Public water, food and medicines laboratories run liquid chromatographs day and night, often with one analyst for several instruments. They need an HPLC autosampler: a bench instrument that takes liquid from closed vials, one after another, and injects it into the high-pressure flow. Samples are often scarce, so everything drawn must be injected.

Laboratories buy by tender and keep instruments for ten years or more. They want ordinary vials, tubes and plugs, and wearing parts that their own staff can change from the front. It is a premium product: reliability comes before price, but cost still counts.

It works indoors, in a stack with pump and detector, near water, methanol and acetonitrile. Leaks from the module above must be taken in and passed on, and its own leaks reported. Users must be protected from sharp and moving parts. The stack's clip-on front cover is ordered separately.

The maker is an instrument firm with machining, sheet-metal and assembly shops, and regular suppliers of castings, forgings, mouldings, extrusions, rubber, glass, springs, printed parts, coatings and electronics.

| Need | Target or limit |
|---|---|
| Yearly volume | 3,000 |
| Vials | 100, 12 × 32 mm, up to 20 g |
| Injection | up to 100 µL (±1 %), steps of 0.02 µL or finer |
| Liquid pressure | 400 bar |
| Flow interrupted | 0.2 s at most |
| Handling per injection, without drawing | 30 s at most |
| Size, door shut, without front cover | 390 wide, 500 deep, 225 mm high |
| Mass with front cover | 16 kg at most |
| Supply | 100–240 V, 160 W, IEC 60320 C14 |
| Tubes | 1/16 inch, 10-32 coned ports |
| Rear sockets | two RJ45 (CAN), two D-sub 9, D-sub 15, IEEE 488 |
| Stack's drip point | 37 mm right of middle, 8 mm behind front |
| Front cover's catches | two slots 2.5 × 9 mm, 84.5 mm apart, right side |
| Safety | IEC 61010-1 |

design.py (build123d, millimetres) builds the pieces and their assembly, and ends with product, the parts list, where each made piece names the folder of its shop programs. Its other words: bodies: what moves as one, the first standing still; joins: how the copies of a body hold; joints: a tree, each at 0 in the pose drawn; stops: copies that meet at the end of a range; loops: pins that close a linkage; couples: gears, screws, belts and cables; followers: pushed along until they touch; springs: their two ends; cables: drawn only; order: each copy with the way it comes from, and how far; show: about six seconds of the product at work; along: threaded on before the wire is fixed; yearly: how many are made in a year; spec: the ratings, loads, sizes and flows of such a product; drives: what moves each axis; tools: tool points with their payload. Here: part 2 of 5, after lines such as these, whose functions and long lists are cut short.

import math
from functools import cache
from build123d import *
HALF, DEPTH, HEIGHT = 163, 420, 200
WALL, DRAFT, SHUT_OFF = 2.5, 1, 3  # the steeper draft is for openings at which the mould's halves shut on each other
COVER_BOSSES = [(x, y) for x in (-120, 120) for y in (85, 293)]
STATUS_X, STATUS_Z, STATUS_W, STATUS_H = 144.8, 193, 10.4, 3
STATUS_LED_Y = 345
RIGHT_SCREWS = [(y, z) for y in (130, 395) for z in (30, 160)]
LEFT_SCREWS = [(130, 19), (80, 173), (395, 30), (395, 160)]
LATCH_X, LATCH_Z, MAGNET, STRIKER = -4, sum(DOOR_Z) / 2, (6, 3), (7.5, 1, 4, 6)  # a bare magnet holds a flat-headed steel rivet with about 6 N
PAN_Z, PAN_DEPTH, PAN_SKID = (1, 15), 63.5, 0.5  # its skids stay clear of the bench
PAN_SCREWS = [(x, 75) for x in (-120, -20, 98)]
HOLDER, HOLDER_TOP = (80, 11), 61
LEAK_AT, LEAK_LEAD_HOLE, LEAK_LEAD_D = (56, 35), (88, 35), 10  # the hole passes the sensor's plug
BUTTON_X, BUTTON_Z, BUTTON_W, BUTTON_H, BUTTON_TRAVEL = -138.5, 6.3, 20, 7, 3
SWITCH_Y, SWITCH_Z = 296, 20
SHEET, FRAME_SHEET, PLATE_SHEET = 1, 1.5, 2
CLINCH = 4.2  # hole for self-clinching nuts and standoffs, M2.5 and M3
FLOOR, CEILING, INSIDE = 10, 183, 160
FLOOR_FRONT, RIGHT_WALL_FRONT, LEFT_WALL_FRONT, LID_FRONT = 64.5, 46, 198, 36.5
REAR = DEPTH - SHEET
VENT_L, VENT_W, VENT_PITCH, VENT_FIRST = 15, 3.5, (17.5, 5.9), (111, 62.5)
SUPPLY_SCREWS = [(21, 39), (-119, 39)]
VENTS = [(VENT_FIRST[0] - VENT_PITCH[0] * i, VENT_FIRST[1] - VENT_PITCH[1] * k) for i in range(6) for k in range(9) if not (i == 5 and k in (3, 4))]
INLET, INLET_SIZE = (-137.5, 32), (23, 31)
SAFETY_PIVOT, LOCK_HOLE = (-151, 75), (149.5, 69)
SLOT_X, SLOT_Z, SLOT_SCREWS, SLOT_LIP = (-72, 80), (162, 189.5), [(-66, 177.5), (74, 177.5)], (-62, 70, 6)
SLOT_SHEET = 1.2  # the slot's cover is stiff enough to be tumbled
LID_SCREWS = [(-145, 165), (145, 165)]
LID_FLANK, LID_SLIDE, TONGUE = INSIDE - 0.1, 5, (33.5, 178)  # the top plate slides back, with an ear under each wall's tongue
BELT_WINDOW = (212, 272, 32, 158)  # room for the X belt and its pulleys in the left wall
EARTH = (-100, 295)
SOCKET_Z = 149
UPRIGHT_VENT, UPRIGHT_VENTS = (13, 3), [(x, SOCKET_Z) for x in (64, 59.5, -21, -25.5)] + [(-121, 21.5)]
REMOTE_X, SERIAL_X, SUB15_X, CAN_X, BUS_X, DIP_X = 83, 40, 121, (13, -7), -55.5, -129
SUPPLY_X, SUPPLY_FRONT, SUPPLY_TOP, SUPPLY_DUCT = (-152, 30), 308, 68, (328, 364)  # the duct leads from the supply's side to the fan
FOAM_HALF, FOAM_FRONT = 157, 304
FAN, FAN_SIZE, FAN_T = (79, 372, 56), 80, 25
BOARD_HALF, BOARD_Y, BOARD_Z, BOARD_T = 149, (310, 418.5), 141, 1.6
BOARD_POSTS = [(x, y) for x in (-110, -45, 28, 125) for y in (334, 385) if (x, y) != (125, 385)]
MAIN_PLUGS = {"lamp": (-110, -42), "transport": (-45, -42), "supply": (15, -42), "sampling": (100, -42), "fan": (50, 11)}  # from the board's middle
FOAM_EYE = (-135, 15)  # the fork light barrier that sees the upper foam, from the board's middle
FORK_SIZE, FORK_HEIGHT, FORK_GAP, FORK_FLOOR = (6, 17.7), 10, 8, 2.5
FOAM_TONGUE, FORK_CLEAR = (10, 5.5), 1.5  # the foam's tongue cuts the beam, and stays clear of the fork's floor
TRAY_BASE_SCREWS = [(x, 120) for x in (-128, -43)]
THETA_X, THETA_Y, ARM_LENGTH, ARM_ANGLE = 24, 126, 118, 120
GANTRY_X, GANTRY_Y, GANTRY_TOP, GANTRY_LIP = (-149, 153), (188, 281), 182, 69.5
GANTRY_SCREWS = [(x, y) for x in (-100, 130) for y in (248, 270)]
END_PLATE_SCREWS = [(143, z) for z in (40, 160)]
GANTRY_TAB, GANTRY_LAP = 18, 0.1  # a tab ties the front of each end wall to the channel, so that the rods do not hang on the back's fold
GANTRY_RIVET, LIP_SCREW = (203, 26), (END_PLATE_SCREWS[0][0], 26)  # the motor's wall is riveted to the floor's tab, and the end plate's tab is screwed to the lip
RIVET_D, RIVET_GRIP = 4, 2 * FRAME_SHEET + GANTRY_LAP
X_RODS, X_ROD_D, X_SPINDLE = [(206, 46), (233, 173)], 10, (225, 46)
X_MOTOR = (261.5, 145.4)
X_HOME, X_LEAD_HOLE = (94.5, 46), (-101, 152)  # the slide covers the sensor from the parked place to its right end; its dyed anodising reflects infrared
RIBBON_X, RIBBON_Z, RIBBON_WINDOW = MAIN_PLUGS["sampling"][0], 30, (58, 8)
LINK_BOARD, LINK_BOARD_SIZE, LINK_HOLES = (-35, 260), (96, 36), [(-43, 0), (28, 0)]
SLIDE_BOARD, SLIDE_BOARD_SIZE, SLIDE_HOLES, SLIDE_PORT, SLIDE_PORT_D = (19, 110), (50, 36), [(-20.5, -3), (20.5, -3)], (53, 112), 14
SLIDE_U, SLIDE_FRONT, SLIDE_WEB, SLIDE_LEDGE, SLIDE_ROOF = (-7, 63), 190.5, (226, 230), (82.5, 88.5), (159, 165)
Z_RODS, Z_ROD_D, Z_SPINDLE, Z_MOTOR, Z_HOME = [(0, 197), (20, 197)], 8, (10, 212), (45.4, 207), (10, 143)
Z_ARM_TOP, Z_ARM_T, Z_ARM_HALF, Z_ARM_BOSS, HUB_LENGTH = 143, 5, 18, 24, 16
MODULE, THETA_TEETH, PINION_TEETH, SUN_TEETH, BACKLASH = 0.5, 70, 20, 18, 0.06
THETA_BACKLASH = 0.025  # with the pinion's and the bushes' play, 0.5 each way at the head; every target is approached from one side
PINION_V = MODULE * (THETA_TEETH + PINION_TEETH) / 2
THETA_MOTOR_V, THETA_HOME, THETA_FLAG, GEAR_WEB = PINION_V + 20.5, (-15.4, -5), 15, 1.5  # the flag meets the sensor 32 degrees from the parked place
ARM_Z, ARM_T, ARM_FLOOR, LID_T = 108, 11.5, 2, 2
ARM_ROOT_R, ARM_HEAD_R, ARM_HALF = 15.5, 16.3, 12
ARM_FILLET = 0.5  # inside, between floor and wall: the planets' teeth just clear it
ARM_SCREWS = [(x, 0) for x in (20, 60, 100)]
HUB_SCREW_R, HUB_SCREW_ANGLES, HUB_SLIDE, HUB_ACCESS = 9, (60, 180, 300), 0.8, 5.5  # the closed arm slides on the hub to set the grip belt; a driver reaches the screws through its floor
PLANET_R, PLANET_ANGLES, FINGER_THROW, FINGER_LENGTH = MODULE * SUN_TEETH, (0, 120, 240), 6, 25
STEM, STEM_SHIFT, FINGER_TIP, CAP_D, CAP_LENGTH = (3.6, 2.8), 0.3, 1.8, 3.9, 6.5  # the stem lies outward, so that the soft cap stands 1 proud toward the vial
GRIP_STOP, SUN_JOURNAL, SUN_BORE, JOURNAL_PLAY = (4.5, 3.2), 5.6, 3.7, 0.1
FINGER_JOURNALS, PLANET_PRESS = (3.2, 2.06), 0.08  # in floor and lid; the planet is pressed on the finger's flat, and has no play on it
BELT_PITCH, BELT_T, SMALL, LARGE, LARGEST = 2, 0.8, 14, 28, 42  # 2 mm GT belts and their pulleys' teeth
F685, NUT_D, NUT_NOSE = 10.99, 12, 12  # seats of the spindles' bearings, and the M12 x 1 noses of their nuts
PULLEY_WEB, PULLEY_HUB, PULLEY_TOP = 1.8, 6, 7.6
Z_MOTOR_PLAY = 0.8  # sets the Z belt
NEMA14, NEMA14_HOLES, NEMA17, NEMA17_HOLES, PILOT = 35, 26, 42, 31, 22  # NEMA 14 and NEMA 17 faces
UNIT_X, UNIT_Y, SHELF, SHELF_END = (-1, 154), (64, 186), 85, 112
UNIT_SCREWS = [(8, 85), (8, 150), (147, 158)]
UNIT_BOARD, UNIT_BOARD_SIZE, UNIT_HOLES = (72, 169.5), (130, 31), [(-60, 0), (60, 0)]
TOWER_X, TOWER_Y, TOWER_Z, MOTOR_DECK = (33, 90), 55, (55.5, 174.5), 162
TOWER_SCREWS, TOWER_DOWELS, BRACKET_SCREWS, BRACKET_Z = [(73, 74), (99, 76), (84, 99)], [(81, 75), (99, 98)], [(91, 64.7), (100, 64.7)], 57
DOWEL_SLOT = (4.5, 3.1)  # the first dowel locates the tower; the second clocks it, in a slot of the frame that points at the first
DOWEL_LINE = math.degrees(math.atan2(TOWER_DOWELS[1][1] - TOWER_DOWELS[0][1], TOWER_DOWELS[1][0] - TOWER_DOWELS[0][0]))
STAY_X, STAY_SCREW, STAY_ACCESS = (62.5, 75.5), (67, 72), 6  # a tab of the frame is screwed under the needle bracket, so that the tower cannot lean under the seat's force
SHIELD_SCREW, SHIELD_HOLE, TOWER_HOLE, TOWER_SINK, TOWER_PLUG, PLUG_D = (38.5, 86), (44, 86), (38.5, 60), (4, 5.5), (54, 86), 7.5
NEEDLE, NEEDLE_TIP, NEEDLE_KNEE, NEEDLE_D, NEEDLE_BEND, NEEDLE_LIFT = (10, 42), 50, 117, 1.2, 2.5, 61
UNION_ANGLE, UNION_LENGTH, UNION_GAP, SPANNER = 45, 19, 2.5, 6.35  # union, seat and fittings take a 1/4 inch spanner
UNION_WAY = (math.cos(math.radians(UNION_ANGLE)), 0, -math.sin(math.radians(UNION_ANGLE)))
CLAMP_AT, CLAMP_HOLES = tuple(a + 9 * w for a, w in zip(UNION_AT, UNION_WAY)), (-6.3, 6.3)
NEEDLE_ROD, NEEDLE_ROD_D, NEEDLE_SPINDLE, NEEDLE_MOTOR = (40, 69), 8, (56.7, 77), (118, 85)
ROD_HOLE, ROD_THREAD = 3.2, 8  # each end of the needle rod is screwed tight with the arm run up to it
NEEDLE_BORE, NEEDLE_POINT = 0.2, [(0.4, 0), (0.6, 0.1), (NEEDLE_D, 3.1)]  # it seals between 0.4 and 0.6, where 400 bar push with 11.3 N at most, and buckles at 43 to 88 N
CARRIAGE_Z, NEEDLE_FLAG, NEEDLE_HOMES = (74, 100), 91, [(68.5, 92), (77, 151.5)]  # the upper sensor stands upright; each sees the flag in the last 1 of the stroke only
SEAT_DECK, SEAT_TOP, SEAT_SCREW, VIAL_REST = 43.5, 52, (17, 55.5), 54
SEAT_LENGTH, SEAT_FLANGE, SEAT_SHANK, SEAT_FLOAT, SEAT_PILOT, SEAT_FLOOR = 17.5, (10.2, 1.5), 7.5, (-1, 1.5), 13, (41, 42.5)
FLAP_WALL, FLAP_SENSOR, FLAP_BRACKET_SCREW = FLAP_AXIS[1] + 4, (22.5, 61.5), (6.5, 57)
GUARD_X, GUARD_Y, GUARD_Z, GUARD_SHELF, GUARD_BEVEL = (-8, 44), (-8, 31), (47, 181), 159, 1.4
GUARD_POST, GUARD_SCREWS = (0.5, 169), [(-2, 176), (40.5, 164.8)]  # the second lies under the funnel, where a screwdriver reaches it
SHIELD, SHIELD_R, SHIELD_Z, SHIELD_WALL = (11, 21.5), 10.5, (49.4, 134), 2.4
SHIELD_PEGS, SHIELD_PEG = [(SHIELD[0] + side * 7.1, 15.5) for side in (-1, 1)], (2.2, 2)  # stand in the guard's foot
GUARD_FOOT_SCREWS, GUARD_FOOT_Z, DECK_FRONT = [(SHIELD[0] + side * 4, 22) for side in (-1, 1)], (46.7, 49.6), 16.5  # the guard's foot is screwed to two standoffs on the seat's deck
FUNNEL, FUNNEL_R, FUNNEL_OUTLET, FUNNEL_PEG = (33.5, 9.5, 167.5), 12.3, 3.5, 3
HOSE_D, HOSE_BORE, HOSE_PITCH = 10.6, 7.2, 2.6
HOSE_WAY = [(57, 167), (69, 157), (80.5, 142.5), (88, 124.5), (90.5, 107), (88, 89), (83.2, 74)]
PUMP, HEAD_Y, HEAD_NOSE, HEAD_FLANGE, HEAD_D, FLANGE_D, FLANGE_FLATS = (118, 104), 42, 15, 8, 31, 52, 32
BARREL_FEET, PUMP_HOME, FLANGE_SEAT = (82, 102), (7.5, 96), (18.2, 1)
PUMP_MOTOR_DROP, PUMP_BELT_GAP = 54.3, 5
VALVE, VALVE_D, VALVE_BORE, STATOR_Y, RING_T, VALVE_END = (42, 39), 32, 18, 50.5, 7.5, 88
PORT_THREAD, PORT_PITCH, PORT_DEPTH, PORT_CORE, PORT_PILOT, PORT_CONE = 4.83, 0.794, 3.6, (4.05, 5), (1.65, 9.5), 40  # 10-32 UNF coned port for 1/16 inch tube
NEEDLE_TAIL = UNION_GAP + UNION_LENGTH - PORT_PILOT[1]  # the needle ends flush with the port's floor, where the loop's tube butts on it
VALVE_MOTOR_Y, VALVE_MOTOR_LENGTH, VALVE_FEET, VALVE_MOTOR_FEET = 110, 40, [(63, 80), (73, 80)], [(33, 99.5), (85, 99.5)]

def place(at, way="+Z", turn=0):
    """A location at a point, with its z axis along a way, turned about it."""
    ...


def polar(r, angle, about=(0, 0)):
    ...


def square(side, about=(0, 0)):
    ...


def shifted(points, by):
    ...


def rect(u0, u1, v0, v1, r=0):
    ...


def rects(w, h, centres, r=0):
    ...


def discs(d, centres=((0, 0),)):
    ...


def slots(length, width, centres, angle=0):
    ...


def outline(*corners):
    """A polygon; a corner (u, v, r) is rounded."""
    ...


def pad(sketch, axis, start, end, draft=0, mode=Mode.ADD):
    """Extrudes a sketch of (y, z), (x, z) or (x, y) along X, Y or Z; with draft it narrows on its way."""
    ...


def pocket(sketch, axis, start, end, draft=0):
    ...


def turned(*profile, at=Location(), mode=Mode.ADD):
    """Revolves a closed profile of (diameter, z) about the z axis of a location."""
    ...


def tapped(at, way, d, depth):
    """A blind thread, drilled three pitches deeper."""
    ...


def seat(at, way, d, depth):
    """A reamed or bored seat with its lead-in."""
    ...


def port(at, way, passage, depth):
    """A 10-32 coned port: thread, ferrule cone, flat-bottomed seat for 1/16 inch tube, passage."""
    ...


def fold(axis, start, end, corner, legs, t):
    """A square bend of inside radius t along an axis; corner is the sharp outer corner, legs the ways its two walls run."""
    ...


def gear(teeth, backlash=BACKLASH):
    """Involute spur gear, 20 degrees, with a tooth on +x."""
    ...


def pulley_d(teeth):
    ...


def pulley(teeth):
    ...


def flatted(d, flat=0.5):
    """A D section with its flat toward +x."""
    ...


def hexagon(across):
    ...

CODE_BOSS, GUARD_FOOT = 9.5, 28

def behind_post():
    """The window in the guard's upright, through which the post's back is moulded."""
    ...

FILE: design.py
@cache
def station_guard_moulding():
    """Smoked frame in front of the needle station: the door's post, and the funnel's holder."""
    (x0, x1), (front, wall), (low, top), t = GUARD_X, GUARD_Y, GUARD_Z, 2.2
    with BuildPart() as p:
        pad(rect(x0, GUARD_POST[0] - 0.5, low, GUARD_POST[1]), "Y", front, front + t)
        pad(rect(x0, x0 + t, low, GUARD_SHELF + 1), "Y", front + t, 6, DRAFT)
        fillet(p.edges().filter_by(Axis.Z).sort_by_distance((x0 + t, front + t, LATCH_Z))[0], t / 2)
        pad(rect(x0, 21, *GUARD_FOOT_Z), "Y", front, GUARD_FOOT, 0.6)
        with BuildPart(mode=Mode.PRIVATE) as shelf:
            pad(outline((front, GUARD_SHELF), (wall + t, GUARD_SHELF + 0.8), (wall + t, top), (wall, top), (wall, GUARD_SHELF + t + 0.8, t / 2), (front, GUARD_SHELF + t)), "X", x0 - 1, x1 + 2)
            pad(rect(x0, x1 + 0.8, low, top + 5), "Y", front, wall + 5, 0.6, Mode.INTERSECT)
            pocket(behind_post(), "Y", wall + t, front, SHUT_OFF)
            end = (x1 + 0.8, GUARD_SHELF + t - GUARD_BEVEL)
            pocket(outline(*shifted([(-4, 4), (4, -4), (4, 4)], end)), "Y", front, wall, 2)  # a bevel that runs out at the back, so that the parting line leans
        add(shelf.part)
        pad(rect(x0, GUARD_POST[0] + 2.8, GUARD_SHELF, GUARD_SHELF + t), "Y", front, wall, 0.6)
        pad(slots(16, 2, [(24, 173)], -45), "Y", wall, wall - 6, DRAFT)
        pad(discs(6, GUARD_SCREWS), "Y", wall + t, LID_FRONT, DRAFT)
        pocket(discs(2.7, GUARD_SCREWS), "Y", wall, LID_FRONT)
        pocket(discs(4.8, GUARD_SCREWS[1:]), "Y", wall, wall - t)  # seat of the screw's head in the shelf's fillet
        pocket(discs(2.4, [(FUNNEL[0], FUNNEL[2] + FUNNEL_PEG)]), "Y", wall, wall + t)
        pad(discs(MAGNET[0] + 1.9, [(LATCH_X, LATCH_Z)]), "Y", front + t, front + MAGNET[1] + 1.5)
        pocket(discs(MAGNET[0] + 0.1, [(LATCH_X, LATCH_Z)]), "Y", front, front + MAGNET[1])  # seat of the door's magnet
    return p.part


GUARD_HOLES = [(3.4, GUARD_FOOT_SCREWS, *GUARD_FOOT_Z[::-1]), (SHIELD_PEG[0] + 0.1, SHIELD_PEGS, *GUARD_FOOT_Z[::-1]), (5, GUARD_FOOT_SCREWS, GUARD_SHELF + 3, GUARD_SHELF)]  # diameter, places, top and bottom


@cache
def make_station_guard():
    """The holes in its foot, and those in its shelf by which a driver reaches them, are drilled."""
    with BuildPart() as p:
        add(station_guard_moulding())
        for d, points, top, bottom in GUARD_HOLES:
            pocket(discs(d, points), "Z", top, bottom)
    return p.part


def shield_plan(inset, back):
    return slots(4 * SHIELD_R, 2 * (SHIELD_R - inset), [(SHIELD[0], SHIELD[1] + SHIELD_R + inset)], 90) & rect(-5, 30, 0, back)


STRAP_Z, STRAP_X, STRAP_ROOT, GUSSET = (SHIELD_SCREW[1] - 5, SHIELD_SCREW[1] + 4.5), (26.7, 29.1, 48), (SHIELD[0] + SHIELD_R - 1.5, 21.5, 24.5), 2


def shield_strap():
    (inner, outer, end), (root, front, back) = STRAP_X, STRAP_ROOT
    return outline((root, front), (outer, front, 3), (outer, TOWER_Y - SHIELD_WALL, 1), (end, TOWER_Y - SHIELD_WALL), (end, TOWER_Y), (inner, TOWER_Y, 2.5), (inner, back, 1), (root, back))


def shield_gusset():
    """A web along the strap's lower edge, which keeps it from swaying: 10 N at half height move the cover by less than 1."""
    (inner, outer), (root, front, back) = STRAP_X[:2], STRAP_ROOT
    return outline((root, front - 2), (outer + 2, front - 2, 3), (SHIELD_HOLE[0], TOWER_Y - 4), (SHIELD_HOLE[0], TOWER_Y), (inner, TOWER_Y, 2.5), (inner, back + 9), (root, back))


@cache
def make_safety_cover():
    low, top = SHIELD_Z
    with BuildPart() as p:
        pad(shield_plan(0, 25), "Z", low, top, 0.5)
        pad(shield_strap(), "Z", *STRAP_Z, 0.5)
        pad(shield_gusset(), "Z", STRAP_Z[0], STRAP_Z[0] + GUSSET, 0.5)
        pocket(shield_plan(SHIELD_WALL, 30), "Z", low, top - SHIELD_WALL, 0.5)
        pad(discs(SHIELD_PEG[0], SHIELD_PEGS), "Z", low, low - SHIELD_PEG[1], 2)
        pocket(discs(3.3, [SHIELD_SCREW]) + discs(3, [SHIELD_HOLE]), "Y", TOWER_Y - SHIELD_WALL - 0.1, TOWER_Y + 1)
    return p.part


@cache
def make_leak_funnel():
    """Takes the spout of the module above."""
    reach = GUARD_Y[1] - FUNNEL[1]
    with BuildPart() as p:
        turned((0, -0.1), (8.4, 0), (8.8, 8.5), (2 * FUNNEL_R - 1.5, 13), (2 * FUNNEL_R, 15), (2 * FUNNEL_R, 15.8), (0, 15.8))
        turned((0, 0), (HOSE_BORE + 0.22, 0), (HOSE_BORE, 12), (HOSE_BORE - 0.8, 13), (0, 13), at=place((0, 0, FUNNEL_OUTLET + 0.4), "+X"))
        pad(discs(5.2, [(0, FUNNEL_PEG)]), "Y", 2, reach, 0.6)
        pocket(discs(1.8, [(0, FUNNEL_PEG)]), "Y", reach, reach - 5.4, 0.5)
        turned((0, 1.5), (5.2, 1.5), (5.8, 9.4), (2 * FUNNEL_R - 4, 14), (2 * FUNNEL_R - 3, 15.8), (0, 15.8), mode=Mode.SUBTRACT)
        pocket(discs(4.4, [(0, FUNNEL_OUTLET + 0.4)]), "X", 13, 1.5, DRAFT)
    return p.part


@cache
def make_leak_hose():
    start = Vector(FUNNEL[0] + 6, FUNNEL[1], FUNNEL[2] + FUNNEL_OUTLET + 0.4)
    a, b = start + Vector(7.5, 0, 0), Vector(*HOLDER, HOLDER_TOP - 3)
    way = Wire([Edge.make_line(start, a), Edge.make_spline([a, *[Vector(x, 10.5, z) for x, z in HOSE_WAY], b], tangents=[(1, 0, 0), (0, 0, -1)], scale=False), Edge.make_line(b, (*HOLDER, PAN_Z[1] + 1))])
    count = 2 * round(way.length / HOSE_PITCH)
    ring = lambda k, d: Wire.make_circle(d / 2, Plane(way @ (k / count), x_dir=Vector(0, 1, 0).cross(way % (k / count)), z_dir=way % (k / count)))
    with BuildPart() as p:
        outside = [ring(k, HOSE_D - 2 * (k % 2 == 0)) for k in range(count + 1)]
        inside = [ring(k, HOSE_BORE) for k in range(0, count + 1, 2)]
        walls = [Face.make_surface_from_curves(m.edge(), n.edge()) for rings in (outside, inside) for m, n in zip(rings, rings[1:])]
        add(Solid(Shell(walls + [Face(outside[k], [inside[k]]) for k in (0, -1)])).fix(), clean=False)
    return p.part


# ---------------------------------------------------------------- chassis

FLOOR_NUTS, REAR_NUTS = GANTRY_SCREWS + UNIT_SCREWS + TRAY_BASE_SCREWS, SLOT_SCREWS + [SAFETY_PIVOT]
SOCKETS = [(x, 25, 19, 10) for x in (REMOTE_X, SERIAL_X)] + [(SUB15_X, 33.3, 27, 10), (BUS_X, 46.8, 39, 12)]  # x, screw pitch and window of D-sub 9, D-sub 15, IEEE 488
JACK_SCREWS = [(x + side * pitch / 2, SOCKET_Z) for x, pitch, w, h in SOCKETS for side in (-1, 1)]


@cache
def make_chassis():
    t, under, outside, end, flat = SHEET, FLOOR - SHEET, INSIDE + SHEET, 415, 156
    with BuildPart() as p:
        pad(rect(t - INSIDE, INSIDE - t, FLOOR_FRONT, end) + rect(-flat, flat, end, REAR - t), "Z", under, FLOOR)
        for side in (-1, 1):
            fold("Y", FLOOR_FRONT, end, (side * outside, under), (-side, 1), t)
        fold("X", -flat, flat, (DEPTH, under), (-1, 1), t)
        low = FLOOR + t
        pad(outline((RIGHT_WALL_FRONT, 17), (FLOOR_FRONT, 17), (FLOOR_FRONT, low), (end, low), (end, CEILING), (TONGUE[0], CEILING), TONGUE, (RIGHT_WALL_FRONT, TONGUE[1])), "X", INSIDE, outside)
        pad(outline((FLOOR_FRONT, low), (end, low), (end, CEILING), (TONGUE[0], CEILING), TONGUE, (40, TONGUE[1]), (40, 168), (LEFT_WALL_FRONT, 168), (LEFT_WALL_FRONT, 23), (FLOOR_FRONT, 23)), "X", -INSIDE, -outside)
        pad(rect(-flat, flat, low, 17) + rect(-outside, outside, 17, CEILING) + rect(-152, 152, CEILING, SLOT_Z[1]), "Y", REAR, DEPTH)
        pocket(discs(3.4, RIGHT_SCREWS), "X", INSIDE, outside)
        pocket(discs(3.4, LEFT_SCREWS) + rect(*BELT_WINDOW), "X", -INSIDE, -outside)
        pocket(discs(3.4, PAN_SCREWS) + discs(8, VALVE_FEET + VALVE_MOTOR_FEET) + rects(6, 10, [(BUTTON_X, SWITCH_Y + 0.5)]), "Z", under, FLOOR)
        pocket(discs(CLINCH, FLOOR_NUTS) + discs(4, [EARTH]), "Z", under, FLOOR)
        with BuildSketch(mode=Mode.PRIVATE) as back:
            add(slots(VENT_L, VENT_W, VENTS) + slots(*UPRIGHT_VENT, UPRIGHT_VENTS, 90))
            add(discs(CLINCH, REAR_NUTS) + discs(3.4, LID_SCREWS + JACK_SCREWS) + discs(4.5, SUPPLY_SCREWS))
            add([rects(w, h, [(x, SOCKET_Z)]) for x, pitch, w, h in SOCKETS])
            add(rects(17, 15, [(x, SOCKET_Z + 0.5) for x in CAN_X]) + rects(24, 6, [(DIP_X, SOCKET_Z - 1)]))
            add(rects(*INLET_SIZE, [INLET]) + rects(6, 6, [LOCK_HOLE]) + rect(-58, 66, 167, 181))  # IEC 60320 C14 inlet, lock, option slot
        pocket(back.sketch, "Y", DEPTH, REAR)
    return p.part


@cache
def make_top_plate():
    t, top, flank = SHEET, CEILING + SHEET, LID_FLANK
    fronts, rears, sides = ((-150, 3), (35.5, 150)), ((-153, -95), (95, 153)), (62, 398)
    with BuildPart() as p:
        pad(rect(2 * t - flank, flank - 2 * t, LID_FRONT + 5, REAR - 5), "Z", CEILING, top)
        pad(rects(2 * (INSIDE + t), 10, [(0, 52), (0, 408)]), "Z", CEILING, top)  # tabs that lie on the side walls
        for x0, x1 in fronts:
            pad(rect(x0, x1, LID_FRONT + 2 * t, LID_FRONT + 5), "Z", CEILING, top)
            fold("X", x0, x1, (LID_FRONT, top), (1, -1), t)
            pad(rect(x0, x1, 177, CEILING - t), "Y", LID_FRONT, LID_FRONT + t)
        for x, z in GUARD_SCREWS:
            pad(rect(x - 5, x + 5, z - 4, 177), "Y", LID_FRONT, LID_FRONT + t)
        for x0, x1 in rears:
            pad(rect(x0, x1, REAR - 5, REAR - 2 * t), "Z", CEILING, top)
            fold("X", x0, x1, (REAR, top), (-1, -1), t)
            pad(rect(x0, x1, 159, CEILING - t), "Y", REAR - t, REAR)
        for side in (-1, 1):
            fold("Y", *sides, (side * flank, top), (-side, -1), t)
            pad(rect(*sides, 177, CEILING - t), "X", side * flank, side * (flank - t))
            ear = [(140, 177), (140, 171), (INSIDE + t, 171), (INSIDE + t, TONGUE[1] - 0.3), (150, TONGUE[1] - 0.3), (150, 177)]
            pad(outline(*[(side * x, z) for x, z in ear]), "Y", LID_FRONT, LID_FRONT + t)
        pad(outline((sides[0], 177), (sides[0], 153, 2), (sides[0] + 25, 153, 2), (sides[0] + 25, 177)), "X", flank, flank - t)  # leads the plate in along the right wall
        pocket(discs(3.4, COVER_BOSSES) + rects(STATUS_W + 0.6, 4.6, [(STATUS_X, STATUS_LED_Y)]), "Z", CEILING, top)
        pocket(discs(1.7, GUARD_SCREWS), "Y", LID_FRONT, LID_FRONT + t)
        pocket(discs(2.3, LID_SCREWS), "Y", REAR - t, REAR)
    return p.part


@cache
def make_slot_cover():
    """Blanks the option card's slot; a lip runs along its lower edge."""
    (x0, x1, reach), t = SLOT_LIP, SLOT_SHEET
    low = SLOT_Z[0] - 2 * t
    with BuildPart() as p:
        pad(rect(*SLOT_X, *SLOT_Z, 1.5), "Y", 0, t)
        fold("X", x0, x1, (0, low), (1, 1), t)
        pad(outline((x0, 2 * t), (x1, 2 * t), (x1, reach, 1), (x0, reach, 1)), "Z", low, low + t)
        pocket(discs(3.4, SLOT_SCREWS), "Y", 0, t)
    return p.part


@cache
def make_safety_lever():
    with BuildPart() as p:
        pad(outline((-4, 9, 2), (16, 9, 2), (16, -26, 1), (0.5, -26, 1), (0.5, -52, 1), (-9, -52, 1), (-9, -34, 2), (-4, -22, 2)), "Y", 0, SHEET)
        pocket(discs(3.4), "Y", 0, SHEET)
    return p.part


FOAM_BACK, FOAM_RECESS, FOAM_LEDGE, FOAM_KEYS = 412, 133, 144, [(x, FOAM_FRONT + 2.7) for x in (-139, 139)]


def foam_plan(back=FOAM_BACK):
    return rect(-FOAM_HALF, FOAM_HALF, FOAM_FRONT, back, 5)


def air_shaft():
    """The room under the main board, the shaft down to the fan, and the fan's pocket."""
    x, y, z = FAN
    with BuildPart() as p:
        pad(rect(-FOAM_LEDGE, FOAM_LEDGE, BOARD_Y[0] + 2, DEPTH + 40, 3), "Z", BOARD_Z, FOAM_RECESS, SHUT_OFF)
        pad(rect(x - FAN_SIZE / 2 - 1.6, x + FAN_SIZE / 2 + 1.6, y - 1.6, y + FAN_T + 1.6), "Z", FOAM_RECESS + 1, z - FAN_SIZE / 2, DRAFT)
        pad(rect(x - 35, x + 35, BOARD_Y[0] + 12, y + 3, 3), "Z", FOAM_RECESS + 1, 22, DRAFT)
    return p.part


def air_ways():
    """The fan's outlet to the vents, and the duct from the supply; both are open below, and break into the shaft."""
    x, y, z = FAN
    with BuildPart() as p:
        pad(rect(x - 37, x + 41, y + FAN_T - 4, DEPTH + 40), "Z", FLOOR, z + 36, SHUT_OFF)
        pad(rect(SUPPLY_X[1] - 5, x - 28, *SUPPLY_DUCT), "Z", FLOOR, SUPPLY_TOP - 4, SHUT_OFF)
    return p.part


@cache
def make_lower_foam():
    """Expanded polypropylene: holds supply, fan and main board. It lies against the back wall, so that the fan draws only over the board and through the supply."""
    with BuildPart() as p:
        pad(foam_plan(REAR), "Z", BOARD_Z, FLOOR, DRAFT)
        add(air_shaft(), mode=Mode.SUBTRACT)
        pad(discs(10, BOARD_POSTS), "Z", FOAM_RECESS, BOARD_Z, 2)
        pad(rects(16, 5, FOAM_KEYS), "Z", BOARD_Z, BOARD_Z + 8, SHUT_OFF)
        pad(rects(10, 40, [(side * (INSIDE - 5), 355) for side in (-1, 1)]), "Z", BOARD_Z, 100, 0.5)  # pads against the side walls
        pad(rects(12, FOAM_FRONT - GANTRY_Y[1] + 2, [(side * 130, (FOAM_FRONT + GANTRY_Y[1]) / 2 + 1.5) for side in (-1, 1)]), "Z", BOARD_Z, 100, 0.5)  # and against the transport's back
        pocket(rect(-FOAM_HALF - 5, SUPPLY_X[1] + 1.5, FOAM_FRONT - 5, DEPTH), "Z", FLOOR, SUPPLY_TOP, DRAFT)
        add(air_ways(), mode=Mode.SUBTRACT)
        pocket(rect(-FOAM_HALF - 5, SAFETY_PIVOT[0] + 7, REAR - 8, DEPTH + 3), "Z", FLOOR, SAFETY_PIVOT[1] + 7, DRAFT)  # room for the safety lever's nut
    return p.part


def board_room():
    """What the upper foam leaves free: the main board's seat, the room over it, the way in for cables and air, and the notches for the lower foam's keys."""
    with BuildPart() as p:
        pad(rect(-BOARD_HALF - 0.4, BOARD_HALF + 0.4, BOARD_Y[0] - 0.4, DEPTH + 40), "Z", BOARD_Z, BOARD_Z + BOARD_T, SHUT_OFF)
        pad(rect(-FOAM_LEDGE - 2, FOAM_LEDGE + 2, BOARD_Y[0] + 3.5, DEPTH + 40, 3), "Z", BOARD_Z, 168, SHUT_OFF)
        pad(rect(-125, 125, FOAM_FRONT - 40, BOARD_Y[0] + 9), "Z", BOARD_Z, 166, SHUT_OFF)
        for x, y in FOAM_KEYS:
            pad(rect(x - 10, x + 10, FOAM_FRONT - 40, y + 2.7), "Z", BOARD_Z, BOARD_Z + 8.5, SHUT_OFF)
    return p.part


@cache
def make_upper_foam():
    eye, base = shifted([FOAM_EYE], MAIN_BOARD), BOARD_Z + BOARD_T + FORK_CLEAR
    with BuildPart() as p:
        pad(foam_plan(), "Z", BOARD_Z, CEILING, DRAFT)
        add(board_room(), mode=Mode.SUBTRACT)
        pad(discs(14, eye), "Z", 168, base + FORK_HEIGHT, 5)
        pad(slots(*FOAM_TONGUE, eye), "Z", base + FORK_HEIGHT, base + FORK_FLOOR, DRAFT)  # stands in the light barrier that sees this foam
        pocket(rects(STATUS_W + 3, 8 + LID_SLIDE, [(STATUS_X, STATUS_LED_Y - LID_SLIDE / 2)], 1.5), "Z", BOARD_Z, CEILING, DRAFT)
    return p.part


# ---------------------------------------------------------------- transport

def motor_holes(at, holes, travel=0, angle=90):
    """Pilot and screw holes for a stepper; slots where it slides to tension its belt."""
    if travel:
        return slots(PILOT + 0.2 + travel, PILOT + 0.2, [at], angle) + slots(3.4 + travel, 3.4, square(holes, at), angle)
    return discs(PILOT + 0.2, [at]) + discs(3.4, square(holes, at))

@cache
def make_transport_frame():
    t, (x0, x1), (y0, y1) = FRAME_SHEET, GANTRY_X, GANTRY_Y
    left, right, low = x0 + 3 * t, x1 - 1, FLOOR + 2 * t
    tab_x, tab_y, tab_top = x0 + GANTRY_LAP, (GANTRY_RIVET[0] - GANTRY_TAB / 2, GANTRY_RIVET[0] + GANTRY_TAB / 2), GANTRY_RIVET[1] + 2 * RIVET_D
    with BuildPart() as p:
        pad(rect(left, right, y0 + 2 * t, y1 - t), "Z", FLOOR, FLOOR + t)
        fold("X", left, right, (y0, FLOOR), (1, 1), t)
        pad(rect(left, right, low, GANTRY_LIP), "Y", y0, y0 + t)
        fold("X", left, right, (y1 + t, FLOOR), (-1, 1), t)
        pad(rect(left, right, low, 17) + rect(x0 + t, right, 17, GANTRY_TOP), "Y", y1, y1 + t)
        fold("Z", 17, GANTRY_TOP, (x0 - t, y1 + t), (1, -1), t)
        pad(rect(y0, y1 - t, 17, GANTRY_TOP), "X", x0 - t, x0)
        pad(rect(tab_x + 2 * t, left, *tab_y), "Z", FLOOR, FLOOR + t)
        fold("Y", *tab_y, (tab_x, FLOOR), (1, 1), t)
        pad(rect(*tab_y, low, tab_top), "X", tab_x, tab_x + t)
        pocket(discs(RIVET_D + 0.1, [GANTRY_RIVET]), "X", x0 - t, tab_x + t)
        pocket(discs(4.1, X_RODS) + discs(F685, [X_SPINDLE]) + motor_holes(X_MOTOR, NEMA14_HOLES, 1.5), "X", x0 - t, x0)
        pocket(discs(3.4, GANTRY_SCREWS) + discs(CLINCH, shifted(LINK_HOLES, LINK_BOARD)), "Z", FLOOR, FLOOR + t)
        pocket(discs(CLINCH, END_PLATE_SCREWS) + discs(9, [X_LEAD_HOLE]) + rects(*RIBBON_WINDOW, [(RIBBON_X, RIBBON_Z), (MAIN_PLUGS["transport"][0] - 4, RIBBON_Z)], 2), "Y", y1, y1 + t)
        pocket(rect(X_LEAD_HOLE[0] - 2, X_LEAD_HOLE[0] + 2, X_LEAD_HOLE[1], GANTRY_TOP), "Y", y1, y1 + t)  # the X motor's lead is laid in from above, with its plug on
        pocket(discs(CLINCH, [X_HOME]) + discs(3.4, [LIP_SCREW]) + rects(*RIBBON_WINDOW, [(RIBBON_X, RIBBON_Z)], 2), "Y", y0, y0 + t)
    return p.part


@cache
def make_end_plate():
    t, x, (y0, y1) = FRAME_SHEET, GANTRY_X[1], GANTRY_Y
    tab_top = LIP_SCREW[1] + GANTRY_TAB / 2
    with BuildPart() as p:
        pad(outline((y0 + 3 * t, 17), (y1, 17), (y1, GANTRY_TOP), (y0, GANTRY_TOP, 2), (y0, tab_top + 2, 2), (y0 + 4 * t, tab_top + 2), (y0 + 4 * t, tab_top), (y0 + 3 * t, tab_top)), "X", x, x + t)
        fold("Z", 17, GANTRY_TOP, (x + t, y1 + 2 * t), (-1, -1), t)
        pad(rect(136, x - t, 17, GANTRY_TOP), "Y", y1 + t, y1 + 2 * t)
        fold("Z", 17, tab_top, (x + t, y0 + t), (-1, 1), t)
        pad(rect(136, x - t, 17, tab_top), "Y", y0 + t, y0 + 2 * t)
        pocket(discs(CLINCH, [LIP_SCREW]), "Y", y0 + t, y0 + 2 * t)
        pocket(discs(4.1, X_RODS) + discs(F685, [X_SPINDLE]), "X", x, x + t)
        pocket(discs(3.4, END_PLATE_SCREWS), "Y", y1 + t, y1 + 2 * t)
    return p.part


def rod(d, length):
    turned((0, 0), (d - 1, 0), (d, 0.5), (d, length - 0.5), (d - 1, length), (0, length))


@cache
def make_x_rod():
    length = GANTRY_X[1] - GANTRY_X[0]
    with BuildPart() as p:
        rod(X_ROD_D, length)
        tapped((0, 0, 0), "+Z", 4, 8)
        tapped((0, 0, length), "-Z", 4, 8)
    return p.part


@cache
def make_z_rod():
    with BuildPart() as p:
        rod(Z_ROD_D, SLIDE_ROOF[1] - SLIDE_LEDGE[0])
    return p.part


SLIDE_BORES, BUSH_D, SLIDE_STANDOFFS = X_RODS + [X_SPINDLE], X_ROD_D + 2, shifted(SLIDE_HOLES, SLIDE_BOARD)


def slide_section(bore):
    """The X slide's profile: base, web, ledge, roof and the eye for the upper rod."""
    (main, z), (upper, high) = X_RODS
    (w0, w1), (l0, l1), (r0, r1) = SLIDE_WEB, SLIDE_LEDGE, SLIDE_ROOF
    rim = outline((main - 9, z - 9, 8), (X_SPINDLE[0] + 9, z - 9, 8), (X_SPINDLE[0] + 9, z + 6, 5), (w1, z + 12, 5), (w1, r0, 4), (upper + 8.6, high - 6, 5), (upper + 8.6, high + 8.6, 8),
                  (upper - 8.6, high + 8.6, 8), (upper - 8.6, r1, 0.5), (SLIDE_FRONT, r1, 1), (SLIDE_FRONT, r0, 1), (w0, r0, 0.5), (w0, l1, 2), (SLIDE_FRONT, l1, 1), (SLIDE_FRONT, l0, 1), (w0, l0, 2), (w0, z + 9, 2), (main - 9, z + 9, 8))
    return rim - discs(bore, SLIDE_BORES)


@cache
def make_x_slide():
    """Origin under the swing axis' x."""
    with BuildPart() as p:
        pad(slide_section(11), "X", *SLIDE_U)
        for y, z in X_RODS:
            seat((SLIDE_U[0], y, z), "+X", BUSH_D, SLIDE_U[1] - SLIDE_U[0])
            seat((SLIDE_U[1], y, z), "-X", BUSH_D, 1)
        seat((SLIDE_U[1], *X_SPINDLE), "-X", NUT_D, NUT_NOSE + 2)
        for at in Z_RODS:
            seat((*at, SLIDE_ROOF[1]), "-Z", Z_ROD_D - 0.02, SLIDE_ROOF[1] - SLIDE_LEDGE[0])
        seat((*Z_SPINDLE, SLIDE_ROOF[1]), "-Z", F685, SLIDE_ROOF[1] - SLIDE_ROOF[0])
        pocket(discs(PILOT + Z_MOTOR_PLAY, [Z_MOTOR]) + discs(3 + Z_MOTOR_PLAY, square(NEMA14_HOLES, Z_MOTOR)), "Z", *SLIDE_ROOF)
        pocket(discs(2.5, [Z_HOME]) + discs(CLINCH, SLIDE_STANDOFFS) + discs(SLIDE_PORT_D, [SLIDE_PORT]), "Y", *SLIDE_WEB)
    return p.part


HUB_BORE, PILOT_DEPTH, SPACER = 18.99, 2.2, (16.5, 18.9, 2.9)  # two bearings 6800, held down by a spacer under the grip motor's pilot
Z_ARM_RODS, Z_ARM_NUT = shifted(Z_RODS, (0, -THETA_Y)), (Z_SPINDLE[0], Z_SPINDLE[1] - THETA_Y)


@cache
def z_arm_casting():
    """Origin on the swing axis, in the face that carries the motors."""
    half, t, rods, nut = Z_ARM_HALF, Z_ARM_T, Z_ARM_RODS, Z_ARM_NUT
    with BuildPart() as p:
        pad(outline((-half, -half, 3), (half, -half, 3), (half, 56, 3), (rods[1][0] + 7.2, 65, 4), (rods[1][0] + 7.2, 77, 4), (nut[0] + 7, nut[1] + 8.6, 5), (nut[0] - 7, nut[1] + 8.6, 5),
                    (-7.2, 77, 4), (-7.2, 61, 1), (-half, 60.5, 3)), "Z", 0, -t, 3)
        pad(discs(24.6), "Z", -t, -HUB_LENGTH, 1.5)
        pad(discs(7.6, [(0, PINION_V)]), "Z", -t, -8.8, 2)
        pad(discs(13.8, rods), "Z", -t, -Z_ARM_BOSS, 1)
        pad(discs(16.6, [nut]), "Z", -t, -12, 1.5)
        pad(rect(rods[0][0] + 5, rods[1][0] - 5, rods[0][1] - 1.8, rods[0][1] + 1.8), "Z", -t, -20, 2)
        pad(rects(2.6, 14, [(-half + 1.8, THETA_MOTOR_V), (half - 1.8, THETA_MOTOR_V)]), "Z", -t, -t - 3, 3)  # ribs
        pocket(discs(18.4), "Z", 0, 1 - HUB_LENGTH, 1.5)
        pocket(discs(17.2), "Z", 1 - HUB_LENGTH, -HUB_LENGTH, 3)
        pocket(discs(9.6, rods), "Z", 0, -Z_ARM_BOSS, 1.2)
        pocket(discs(10.6, [nut]), "Z", 0, -12, 1.5)
        pocket(discs(3.4, [(0, PINION_V)]), "Z", 0, -8.8, 2)
        pocket(discs(3.9, square(NEMA14_HOLES)) + slots(4.9, 3.9, square(NEMA14_HOLES, (0, THETA_MOTOR_V)), 90) + slots(PILOT + 1.6, PILOT + 0.6, [(0, THETA_MOTOR_V)], 90), "Z", 0, -t, 3)
    return p.part


@cache
def make_z_arm():
    with BuildPart() as p:
        add(z_arm_casting())
        pocket(discs(PILOT + 0.05), "Z", 0, -PILOT_DEPTH)
        seat((0, 0, -PILOT_DEPTH), "-Z", HUB_BORE, HUB_LENGTH - 1 - PILOT_DEPTH)
        for at, d in [(at, Z_ROD_D + 2) for at in Z_ARM_RODS] + [(Z_ARM_NUT, NUT_D), ((0, PINION_V), 4)]:
            seat((*at, 0), "-Z", d, Z_ARM_BOSS)
        pocket(discs(2.5, [THETA_HOME]), "Z", 0, -Z_ARM_T)
    return p.part


@cache
def make_bearing_spacer():
    bore, outside, length = SPACER
    with BuildPart() as p:
        turned((bore, 0), (outside, 0), (outside, length), (bore, length))
    return p.part


CIRCLIP_GROOVE, HUB_FLANGE, THETA_BORE = (9.6, 15, 16.1), 3, 6  # DIN 471, 10 x 1
HUB_SCREWS = [polar(HUB_SCREW_R, a) for a in HUB_SCREW_ANGLES]


@cache
def make_theta_shaft():
    """Hollow: the grip motor's shaft passes with 0.5 all round. Origin under its flange."""
    with BuildPart() as p:
        turned((THETA_BORE, -3.5), (11.2, -3.5), (11.95, -3.1), (11.95, 0), (23.95, 0), (23.95, HUB_FLANGE), (12.4, HUB_FLANGE), (12.4, 5), (10, 5), (10, 17.1), (9.2, 17.5), (THETA_BORE, 17.5))
        pocket(discs(11) - discs(CIRCLIP_GROOVE[0]), "Z", *CIRCLIP_GROOVE[1:])
        pocket(discs(2.5, HUB_SCREWS), "Z", 0, HUB_FLANGE)
    return p.part


@cache
def make_theta_gear():
    with BuildPart() as p:
        pad(gear(THETA_TEETH, THETA_BACKLASH), "Z", 0, 4.2)
        pocket(discs(28), "Z", 4.2, GEAR_WEB)
        pocket(discs(12) + discs(2.7, HUB_SCREWS), "Z", 0, GEAR_WEB)
        pad(slots(4.5, 2, [polar(15.3, THETA_FLAG)], THETA_FLAG + 90), "Z", 4.2, 10, DRAFT)  # flag for the home sensor, which needs it white
    return p.part


PINION_BORE = 4.05


@cache
def theta_pinion_moulding():
    """Pinion and belt pulley in one."""
    with BuildPart() as p:
        pad(gear(PINION_TEETH, THETA_BACKLASH), "Z", 0, 3.2)
        pad(discs(pulley_d(LARGE) + 2.4), "Z", 3.2, 4)
        pad(pulley(LARGE), "Z", 4, 11.2)
        pocket(discs(12.4) - discs(7.4), "Z", 11.2, 5.2, 1.5)
        pocket(discs(PINION_BORE - 0.4), "Z", 0, 11.2)
    return p.part


@cache
def make_theta_pinion():
    """The bore is reamed."""
    with BuildPart() as p:
        add(theta_pinion_moulding())
        pocket(discs(PINION_BORE), "Z", 0, 11.2)
    return p.part


@cache
def make_pinion_pin():
    with BuildPart() as p:
        turned((0, -0.8), (6, -0.8), (6, 0), (4.02, 0), (4.02, 19.6), (3.4, 20), (0, 20))
    return p.part


def moulded_pulley(teeth, nose):
    """Its nose bears on the bearing's inner ring or the spindle's shoulder; the flat drives."""
    with BuildPart() as p:
        pad(discs(7.3), "Z", 0, -nose, DRAFT)
        pad(discs(pulley_d(teeth) + (2.6 if teeth == LARGE else 0.6)), "Z", 0, 1)
        pad(pulley(teeth), "Z", 1, PULLEY_TOP)
        pocket(discs(pulley_d(teeth) - 5) - discs(8.6), "Z", PULLEY_TOP, PULLEY_WEB, 1.5)
        pocket(discs(10), "Z", PULLEY_TOP, PULLEY_HUB)
        pocket(flatted(4.97), "Z", -nose, PULLEY_HUB)
    return p.part


@cache
def make_spindle_pulley():
    return moulded_pulley(LARGE, 0.4)


@cache
def make_metering_pulley():
    with BuildPart() as p:
        add(moulded_pulley(LARGEST, PUMP_BELT_GAP))
        rings = p.edges().filter_by(GeomType.CIRCLE)
        fillet(rings.filter_by_position(Axis.Z, PULLEY_WEB - 0.1, PULLEY_WEB + 0.1) + rings.filter_by_position(Axis.Z, -0.1, 0.1).sort_by(SortBy.RADIUS)[:1], PULLEY_WEB / 2)
    return p.part


PLANETS = [polar(PLANET_R, a, (ARM_LENGTH, 0)) for a in PLANET_ANGLES]


def arm_plan(inset):
    with BuildSketch() as s:
        add(discs(2 * (ARM_ROOT_R - inset)) + discs(2 * (ARM_HEAD_R - inset), [(ARM_LENGTH, 0)]))
        add(rect(0, ARM_LENGTH, inset - ARM_HALF, ARM_HALF - inset))
        fillet([v for v in s.vertices() if abs(abs(v.Y) - ARM_HALF + inset) < 0.01], 25 + inset)
    return s.sketch


@cache
def make_gripper_arm():
    """Origin on the swing axis, in its underside; the head lies along +x."""
    with BuildPart() as p:
        pad(arm_plan(0), "Z", ARM_T, 0, 1.5)
        fillet(p.edges().group_by(Axis.Z)[0], 1.5)
        pocket(arm_plan(1.6), "Z", ARM_T, ARM_FLOOR, 1.5)
        fillet(p.edges().filter_by_position(Axis.Z, ARM_FLOOR - 0.1, ARM_FLOOR + 0.1), ARM_FILLET)
        pocket(discs(SUN_JOURNAL + JOURNAL_PLAY, [(ARM_LENGTH, 0)]) + discs(FINGER_JOURNALS[0] + JOURNAL_PLAY, PLANETS) + discs(2.4, ARM_SCREWS) + discs(HUB_ACCESS, HUB_SCREWS), "Z", 0, ARM_FLOOR)
        seat((ARM_LENGTH, 0, ARM_FLOOR), "-Z", SUN_JOURNAL + JOURNAL_PLAY, 1)
        pad(discs(2, [polar(GRIP_STOP[1], a + 90, polar(GRIP_STOP[0], a, (ARM_LENGTH, 0))) for a in PLANET_ANGLES]), "Z", 0, -1.9)  # the cranks shut against these pegs, which is the grip's zero
    return p.part


@cache
def make_arm_lid():
    with BuildPart() as p:
        pad(arm_plan(0), "Z", 0, LID_T)
        chamfer(p.edges().group_by(Axis.Z)[-1], 1)
        pad(arm_plan(1.8) - arm_plan(3.3), "Z", 0, -5.3, 1.5)  # skirt: locates the arm and carries its bending to the hub
        pad(discs(5, ARM_SCREWS), "Z", 0, ARM_FLOOR - ARM_T, DRAFT)
        pocket(discs(1.8, ARM_SCREWS), "Z", ARM_FLOOR - ARM_T, -2, 0.5)
        pocket(slots(12 + HUB_SLIDE, 12, [(0, 0)]) + slots(2.7 + HUB_SLIDE, 2.7, HUB_SCREWS), "Z", 0, LID_T)
        for at, d in [((ARM_LENGTH, 0), SUN_JOURNAL)] + [(at, FINGER_JOURNALS[1]) for at in PLANETS]:
            seat((*at, 0), "+Z", d + JOURNAL_PLAY, LID_T)
    return p.part


@cache
def make_sun_gear():
    """The needle passes down through it; a cone leads it in."""
    with BuildPart() as p:
        turned((0, -2.2), (SUN_JOURNAL - 0.6, -2.2), (SUN_JOURNAL, -1.9), (SUN_JOURNAL, 0), (0, 0))
        pad(gear(SUN_TEETH), "Z", 0, 3)
        pad(pulley(SMALL), "Z", 3, 9)
        pad(discs(SUN_JOURNAL), "Z", 9, 11.3)
        turned((0, 11.3), (SUN_JOURNAL - 0.8, 11.3), (SUN_BORE, 9.8), (SUN_BORE - 0.3, -2.2), (0, -2.2), mode=Mode.SUBTRACT)
    return p.part


@cache
def make_planet_gear():
    with BuildPart() as p:
        pad(gear(SUN_TEETH), "Z", 0, 3)
        pocket(flatted(FINGER_JOURNALS[0] - PLANET_PRESS), "Z", 0, 3)
        chamfer(p.faces().sort_by(Axis.Z)[0].inner_wires()[0].edges(), 0.3)
    return p.part


@cache
def make_finger():
    """A crank: turning its journal swings the finger out. Origin on the journal's axis, at the crank's top."""
    with BuildPart() as p:
        pad(slots(FINGER_THROW + 4.4, 4.4, [(-FINGER_THROW / 2, 0)]), "Z", -1.8, 0)
        pad(slots(*STEM, [(-FINGER_THROW, -STEM_SHIFT)]), "Z", -1.8, CAP_LENGTH - 1.2 - FINGER_LENGTH, 0.55)
        pad(discs(FINGER_TIP, [(-FINGER_THROW, 0)]), "Z", CAP_LENGTH - 1.2 - FINGER_LENGTH, -FINGER_LENGTH, 0.55)
        pad(discs(FINGER_JOURNALS[0]), "Z", 0, 2.4)
        pad(flatted(FINGER_JOURNALS[0]), "Z", 2.4, 5.4)
        pad(discs(2.2), "Z", 5.4, 13.4, 0.55)
    return p.part


@cache
def make_finger_cap():
    """Its point finds the gap between two vials."""
    with BuildPart() as p:
        turned((0, 0), (1.8, 0, 0.6), (CAP_D - 0.1, 1.8, 2), (CAP_D, CAP_LENGTH), (FINGER_TIP - 0.08, CAP_LENGTH), (FINGER_TIP - 0.18, 1.1), (0, 1.1))
    return p.part


# ---------------------------------------------------------------- sampling unit

BARREL_SCREWS = [(PUMP[0], y) for y in BARREL_FEET]


@cache
def make_sampling_frame():
    t, (x0, x1), (y0, y1) = FRAME_SHEET, UNIT_X, UNIT_Y
    tall, tab = TOWER_X[1] + 2 * t, 22
    with BuildPart() as p:
        pad(rect(x0, x1, y0 + 2 * t, y1), "Z", FLOOR, FLOOR + t)
        fold("X", x0, x1, (y0, FLOOR), (1, 1), t)
        pad(outline((x0, FLOOR + 2 * t), (x1, FLOOR + 2 * t), (x1, SHELF - 2 * t), (tall, SHELF - 2 * t), (tall, BRACKET_Z - 2 * t), (VALVE[0], BRACKET_Z - 2 * t), (VALVE[0], 36), (tab, 36), (tab, SEAT_DECK - 2 * t), (x0, SEAT_DECK - 2 * t)), "Y", y0, y0 + t)
        pocket(discs(VALVE_D + 1, [VALVE]) + rect(VALVE[0] - 5, VALVE[0] + VALVE_D / 2 - 2, VALVE[1], 60), "Y", y0, y0 + t)
        fold("X", tall, x1, (y0, SHELF), (1, -1), t)
        pad(outline((tall, y0 + 2 * t), (x1, y0 + 2 * t), (x1, SHELF_END, 2), (105, SHELF_END, 2), (tall, 98, 2)), "Z", SHELF - t, SHELF)
        fold("Z", 58, 78.5, (TOWER_X[1], y0), (1, 1), t)
        pad(outline((y0 + 2 * t, 58), (72, 58, 1), (82, 70, 1), (105, 70, 2), (105, 105, 2), (78, 105, 2), (78, 82), (74.5, 78.5), (y0 + 2 * t, 78.5)), "X", TOWER_X[1], TOWER_X[1] + t)
        fold("X", x0, tab, (y0 + t, SEAT_DECK), (-1, -1), t)
        pad(outline((x0, y0 - t), (x0, DECK_FRONT, 4), (tab - 2, DECK_FRONT, 4), (tab - 2, 30, 4), (tab, 35, 4), (tab, y0 - t)), "Z", SEAT_DECK - t, SEAT_DECK)
        pocket(discs(SEAT_PILOT + 0.1, [NEEDLE]) + discs(CLINCH, [SEAT_SCREW, FLAP_BRACKET_SCREW] + GUARD_FOOT_SCREWS), "Z", SEAT_DECK - t, SEAT_DECK)
        fold("X", *STAY_X, (y0, BRACKET_Z), (1, -1), t)
        pad(outline((STAY_X[0], y0 + 2 * t), (STAY_X[1], y0 + 2 * t), (STAY_X[1], STAY_SCREW[1] + 4.5, 2), (STAY_X[0], STAY_SCREW[1] + 4.5, 2)), "Z", BRACKET_Z - t, BRACKET_Z)
        pocket(discs(3.4, [STAY_SCREW]), "Z", BRACKET_Z - t, BRACKET_Z)
        pocket(discs(3.4, TOWER_SCREWS) + discs(3, TOWER_DOWELS[:1]) + slots(*DOWEL_SLOT, TOWER_DOWELS[1:], DOWEL_LINE), "X", TOWER_X[1], TOWER_X[1] + t)
        pocket(discs(3.4, BARREL_SCREWS), "Z", SHELF - t, SHELF)
        pocket(discs(3.4, UNIT_SCREWS) + discs(8, BARREL_SCREWS + PAN_SCREWS[2:]) + discs(STAY_ACCESS, [STAY_SCREW]) + discs(CLINCH, VALVE_FEET + VALVE_MOTOR_FEET + shifted(UNIT_HOLES, UNIT_BOARD)), "Z", FLOOR, FLOOR + t)
        pocket(discs(LEAK_LEAD_D, [LEAK_LEAD_HOLE]), "Y", y0, y0 + t)  # way for the leak sensor's lead
    return p.part


@cache
def make_needle_tower():
    t, (x0, x1), y, (low, top) = FRAME_SHEET, TOWER_X, TOWER_Y, TOWER_Z
    back, step = NEEDLE_MOTOR[1] + NEMA17 / 2, MOTOR_DECK - t - 4
    with BuildPart() as p:
        pad(rect(x0, x1 - 2 * t, low, top - 2 * t), "Y", y, y + t)
        fold("X", x0, x1 - 2 * t, (y, top), (1, -1), t)
        pad(outline((x0, y + 2 * t), (x1 - 2 * t, y + 2 * t), (x1 - 2 * t, 88, 2), (x0, 88, 8)), "Z", top - t, top)
        fold("Z", low, step, (x1, y), (-1, 1), t)
        pad(outline((y + 2 * t, low), (back, low), (back, MOTOR_DECK - t), (63, MOTOR_DECK - t), (63, step), (y + 2 * t, step)), "X", x1 - t, x1)
        fold("Y", 63, back, (x1 - t, MOTOR_DECK + t), (1, -1), t)
        pad(outline((x1 + t, 63), (141, 63, 2), (141, back, 2), (x1 + t, back)), "Z", MOTOR_DECK, MOTOR_DECK + t)
        pocket(discs(CLINCH, [SHIELD_SCREW]) + discs(3, [SHIELD_HOLE]) + discs(TOWER_SINK[0], [TOWER_HOLE]) + discs(PLUG_D, [TOWER_PLUG]), "Y", y, y + t)
        turned((0, 0), (TOWER_SINK[1], 0), (0, TOWER_SINK[1] / 2), at=place((TOWER_HOLE[0], y, TOWER_HOLE[1]), "+Y"), mode=Mode.SUBTRACT)
        pocket(discs(ROD_HOLE, [NEEDLE_ROD]) + discs(F685, [NEEDLE_SPINDLE]), "Z", top - t, top)
        pocket(motor_holes(NEEDLE_MOTOR, NEMA17_HOLES, 1.5, 0), "Z", MOTOR_DECK, MOTOR_DECK + t)
        pocket(discs(CLINCH, TOWER_SCREWS + NEEDLE_HOMES) + discs(3, TOWER_DOWELS) + discs(3.4, BRACKET_SCREWS), "X", x1 - t, x1)
    return p.part


@cache
def make_needle_bracket():
    t, x, z = FRAME_SHEET, TOWER_X[1] - FRAME_SHEET, BRACKET_Z
    with BuildPart() as p:
        pad(outline((TOWER_X[0], 59, 2), (x - 2 * t, 59), (x - 2 * t, 105), (81, 105, 1), (81, 86.5, 2), (TOWER_X[0], 86.5, 2)), "Z", z, z + t)
        fold("Y", 59, 105, (x, z), (-1, 1), t)
        pad(rect(59, 105, z + 2 * t, 69.5), "X", x - t, x)
        pocket(discs(ROD_HOLE, [NEEDLE_ROD]) + discs(F685, [NEEDLE_SPINDLE]) + discs(CLINCH, [STAY_SCREW]), "Z", z, z + t)
        pocket(discs(CLINCH, BRACKET_SCREWS), "X", x - t, x)
    return p.part


@cache
def make_needle_rod():
    """Screwed tight between bracket and roof, it keeps the tower from twisting."""
    length = TOWER_Z[1] - BRACKET_Z - 2 * FRAME_SHEET
    with BuildPart() as p:
        rod(NEEDLE_ROD_D, length)
        tapped((0, 0, 0), "+Z", 3, ROD_THREAD)
        tapped((0, 0, length), "-Z", 3, ROD_THREAD)
    return p.part


CHEEK_X, CHEEK_Y, CHEEK_Z, CHEEK_T = (7.5, 31), NEEDLE[1] + SPANNER / 2, (102.5, 121.2), 3.4
CAST_DRAFT, CAST_DECK, BLADE_X, ARCH = 1.5, 3, (28, 32.2), (109, 52.5, 58.5)  # the open flap and a spanner pass under the blade's arch
CLAMP_T, CLAMP_GAP, CLAMP_THREAD = 2, 0.3, 6.5
CLAMP_SCREWS = [(CLAMP_AT[0] - s * UNION_WAY[2], CLAMP_AT[2] + s * UNION_WAY[0]) for s in CLAMP_HOLES]


def under_arch():
    """What lies under the needle arm's blade, from the side."""
    (crown, start, foot), deck = ARCH, CARRIAGE_Z[1] - CAST_DECK
    return outline((30, deck), (foot, deck), (start, crown, 3), (30, crown))


def under_cheek():
    """What lies under its cheek, from the front."""
    return outline((0, 90), (40, 90), (40, ARCH[0]), (BLADE_X[0], ARCH[0]), (BLADE_X[0] - ARCH[0] + CHEEK_Z[0], CHEEK_Z[0]), (0, CHEEK_Z[0]))


@cache
def needle_arm_casting():
    low, top = CARRIAGE_Z
    deck, knee, boss = top - CAST_DECK, (NEEDLE[0] + NEEDLE_BEND, NEEDLE_KNEE), CHEEK_Y - SPANNER + CLAMP_GAP
    with BuildPart() as p:
        pad(outline((BLADE_X[0] - 0.4, ARCH[2], 1), (44, ARCH[2], 3), (66, 68, 6), (81.2, 73.6, 1), (81.2, 80.4, 1), (64, 86, 6), (50, 86, 6), (BLADE_X[0] - 0.4, 76, 4)), "Z", deck, top, 3)
        pad(discs(14.6, [NEEDLE_ROD]), "Z", deck, low, CAST_DRAFT)
        pad(discs(16.6, [NEEDLE_SPINDLE]), "Z", deck, top - NUT_NOSE, CAST_DRAFT)
        fillet([edge for wire in p.faces().filter_by(Plane.XY).sort_by(Axis.Z)[-2].inner_wires() for edge in wire.edges()], 0.6)
        pad(rect(78.4, 80.8, 74.4, 79.6), "Z", deck, NEEDLE_FLAG, 3)  # flag for the sensors
        with BuildPart(mode=Mode.PRIVATE) as blade:
            pad(rect(*BLADE_X, CHEEK_Y + 0.8, 75), "Z", deck, CHEEK_Z[1], CAST_DRAFT)
            pad(outline((40, deck), (74, deck), (74, top), (56, CHEEK_Z[1], 6), (40, CHEEK_Z[1])) - under_arch(), "X", 20, 40, mode=Mode.INTERSECT)
        with BuildPart(mode=Mode.PRIVATE) as cheek:
            pad(rect(*CHEEK_X, CHEEK_Y - 2, CHEEK_Y + CHEEK_T), "Z", *CHEEK_Z, CAST_DRAFT)
            pad(rect(0, 40, *CHEEK_Z) - under_cheek(), "Y", CHEEK_Y, CHEEK_Y + CHEEK_T, mode=Mode.INTERSECT)
        add([blade.part, cheek.part])
        cradle = 2 * NEEDLE_BEND + NEEDLE_D - SPANNER * math.tan(math.radians(CAST_DRAFT))
        pad(rect(CHEEK_X[0] + 0.5, knee[0] + 0.8, knee[1] + 0.3, CHEEK_Z[1]) - discs(cradle, [knee]), "Y", CHEEK_Y, NEEDLE[1] - 1, CAST_DRAFT)  # presses the needle into its seat by its bend
        pad(discs(5.2, CLAMP_SCREWS), "Y", CHEEK_Y, boss, CAST_DRAFT)
        pocket(discs(NEEDLE_ROD_D + 1.6, [NEEDLE_ROD]), "Z", low, top, CAST_DRAFT)
        pocket(discs(NUT_D - 1.4, [NEEDLE_SPINDLE]), "Z", top - NUT_NOSE, top, CAST_DRAFT)
    return p.part


@cache
def make_needle_arm():
    """The seat of the two bushes is reamed; the nut's seat and the clamp's bosses are tapped."""
    with BuildPart() as p:
        add(needle_arm_casting())
        for at, d in ((NEEDLE_ROD, NEEDLE_ROD_D + 2), (NEEDLE_SPINDLE, NUT_D)):
            seat((*at, CARRIAGE_Z[1]), "-Z", d, CARRIAGE_Z[1] - CARRIAGE_Z[0])
        seat((*NEEDLE_ROD, CARRIAGE_Z[0]), "+Z", NEEDLE_ROD_D + 2, 1)
        for x, z in CLAMP_SCREWS:
            tapped((x, CHEEK_Y - SPANNER + CLAMP_GAP, z), "+Y", 2.5, CLAMP_THREAD)
    return p.part


@cache
def make_needle_clamp():
    """Holds a flat of the union on the arm's cheek."""
    with BuildPart() as p:
        pad(slots(CLAMP_HOLES[1] - CLAMP_HOLES[0] + 7, 7, [(0, 0)]), "Z", 0, CLAMP_T)
        pocket(discs(2.7, [(s, 0) for s in CLAMP_HOLES]), "Z", 0, CLAMP_T)
    return p.part


@cache
def make_needle():
    """Hard-drawn capillary with a ground point. Origin at its tip."""
    knee = (0, NEEDLE_KNEE - NEEDLE_TIP)
    with BuildPart() as p:
        with BuildLine(Plane.XZ) as path:
            Line((0, 0), knee)
            bend = JernArc(knee, (0, 1), NEEDLE_BEND, -90 - UNION_ANGLE)
            PolarLine(bend @ 1, NEEDLE_TAIL, -UNION_ANGLE)
        with BuildSketch():
            Circle(NEEDLE_D / 2)
            Circle(NEEDLE_BORE / 2, mode=Mode.SUBTRACT)
        sweep(path=path.line)
        turned(*NEEDLE_POINT, (2 * NEEDLE_D, NEEDLE_POINT[-1][1]), (2 * NEEDLE_D, 0), mode=Mode.SUBTRACT)
    return p.part


@cache
def needle_union_blank():
    corners = SPANNER / math.cos(math.radians(30))
    with BuildPart() as p:
        pad(hexagon(SPANNER), "Z", 0, UNION_LENGTH)
        turned((0, 0), (3, 0), (corners + 0.1, 3), (corners + 0.1, UNION_LENGTH - 0.6), (SPANNER - 0.2, UNION_LENGTH), (0, UNION_LENGTH), mode=Mode.INTERSECT)
    return p.part


@cache
def make_needle_union():
    """From hexagon bar. The needle is welded in against a gauge plug in the port; the loop's fitting screws into that port."""
    with BuildPart() as p:
        add(needle_union_blank())
        port((0, 0, UNION_LENGTH), "-Z", NEEDLE_D, UNION_LENGTH)
    return p.part


SEAT_SPRING_Z, SEAT_INSERT_Z = (SEAT_FLOOR[1], SEAT_TOP - SEAT_FLANGE[1]), (SEAT_TOP - SEAT_LENGTH + PORT_PILOT[1], NEEDLE_TIP + 0.3)
SEAT_CLIP_Z, SEAT_FUNNEL, SEAT_THROAT, SEAT_FLATS = SEAT_FLOOR[0] - SEAT_FLOAT[1], 3.6, 1, 3.4  # E-clip DIN 6799-6, 0.7 thick
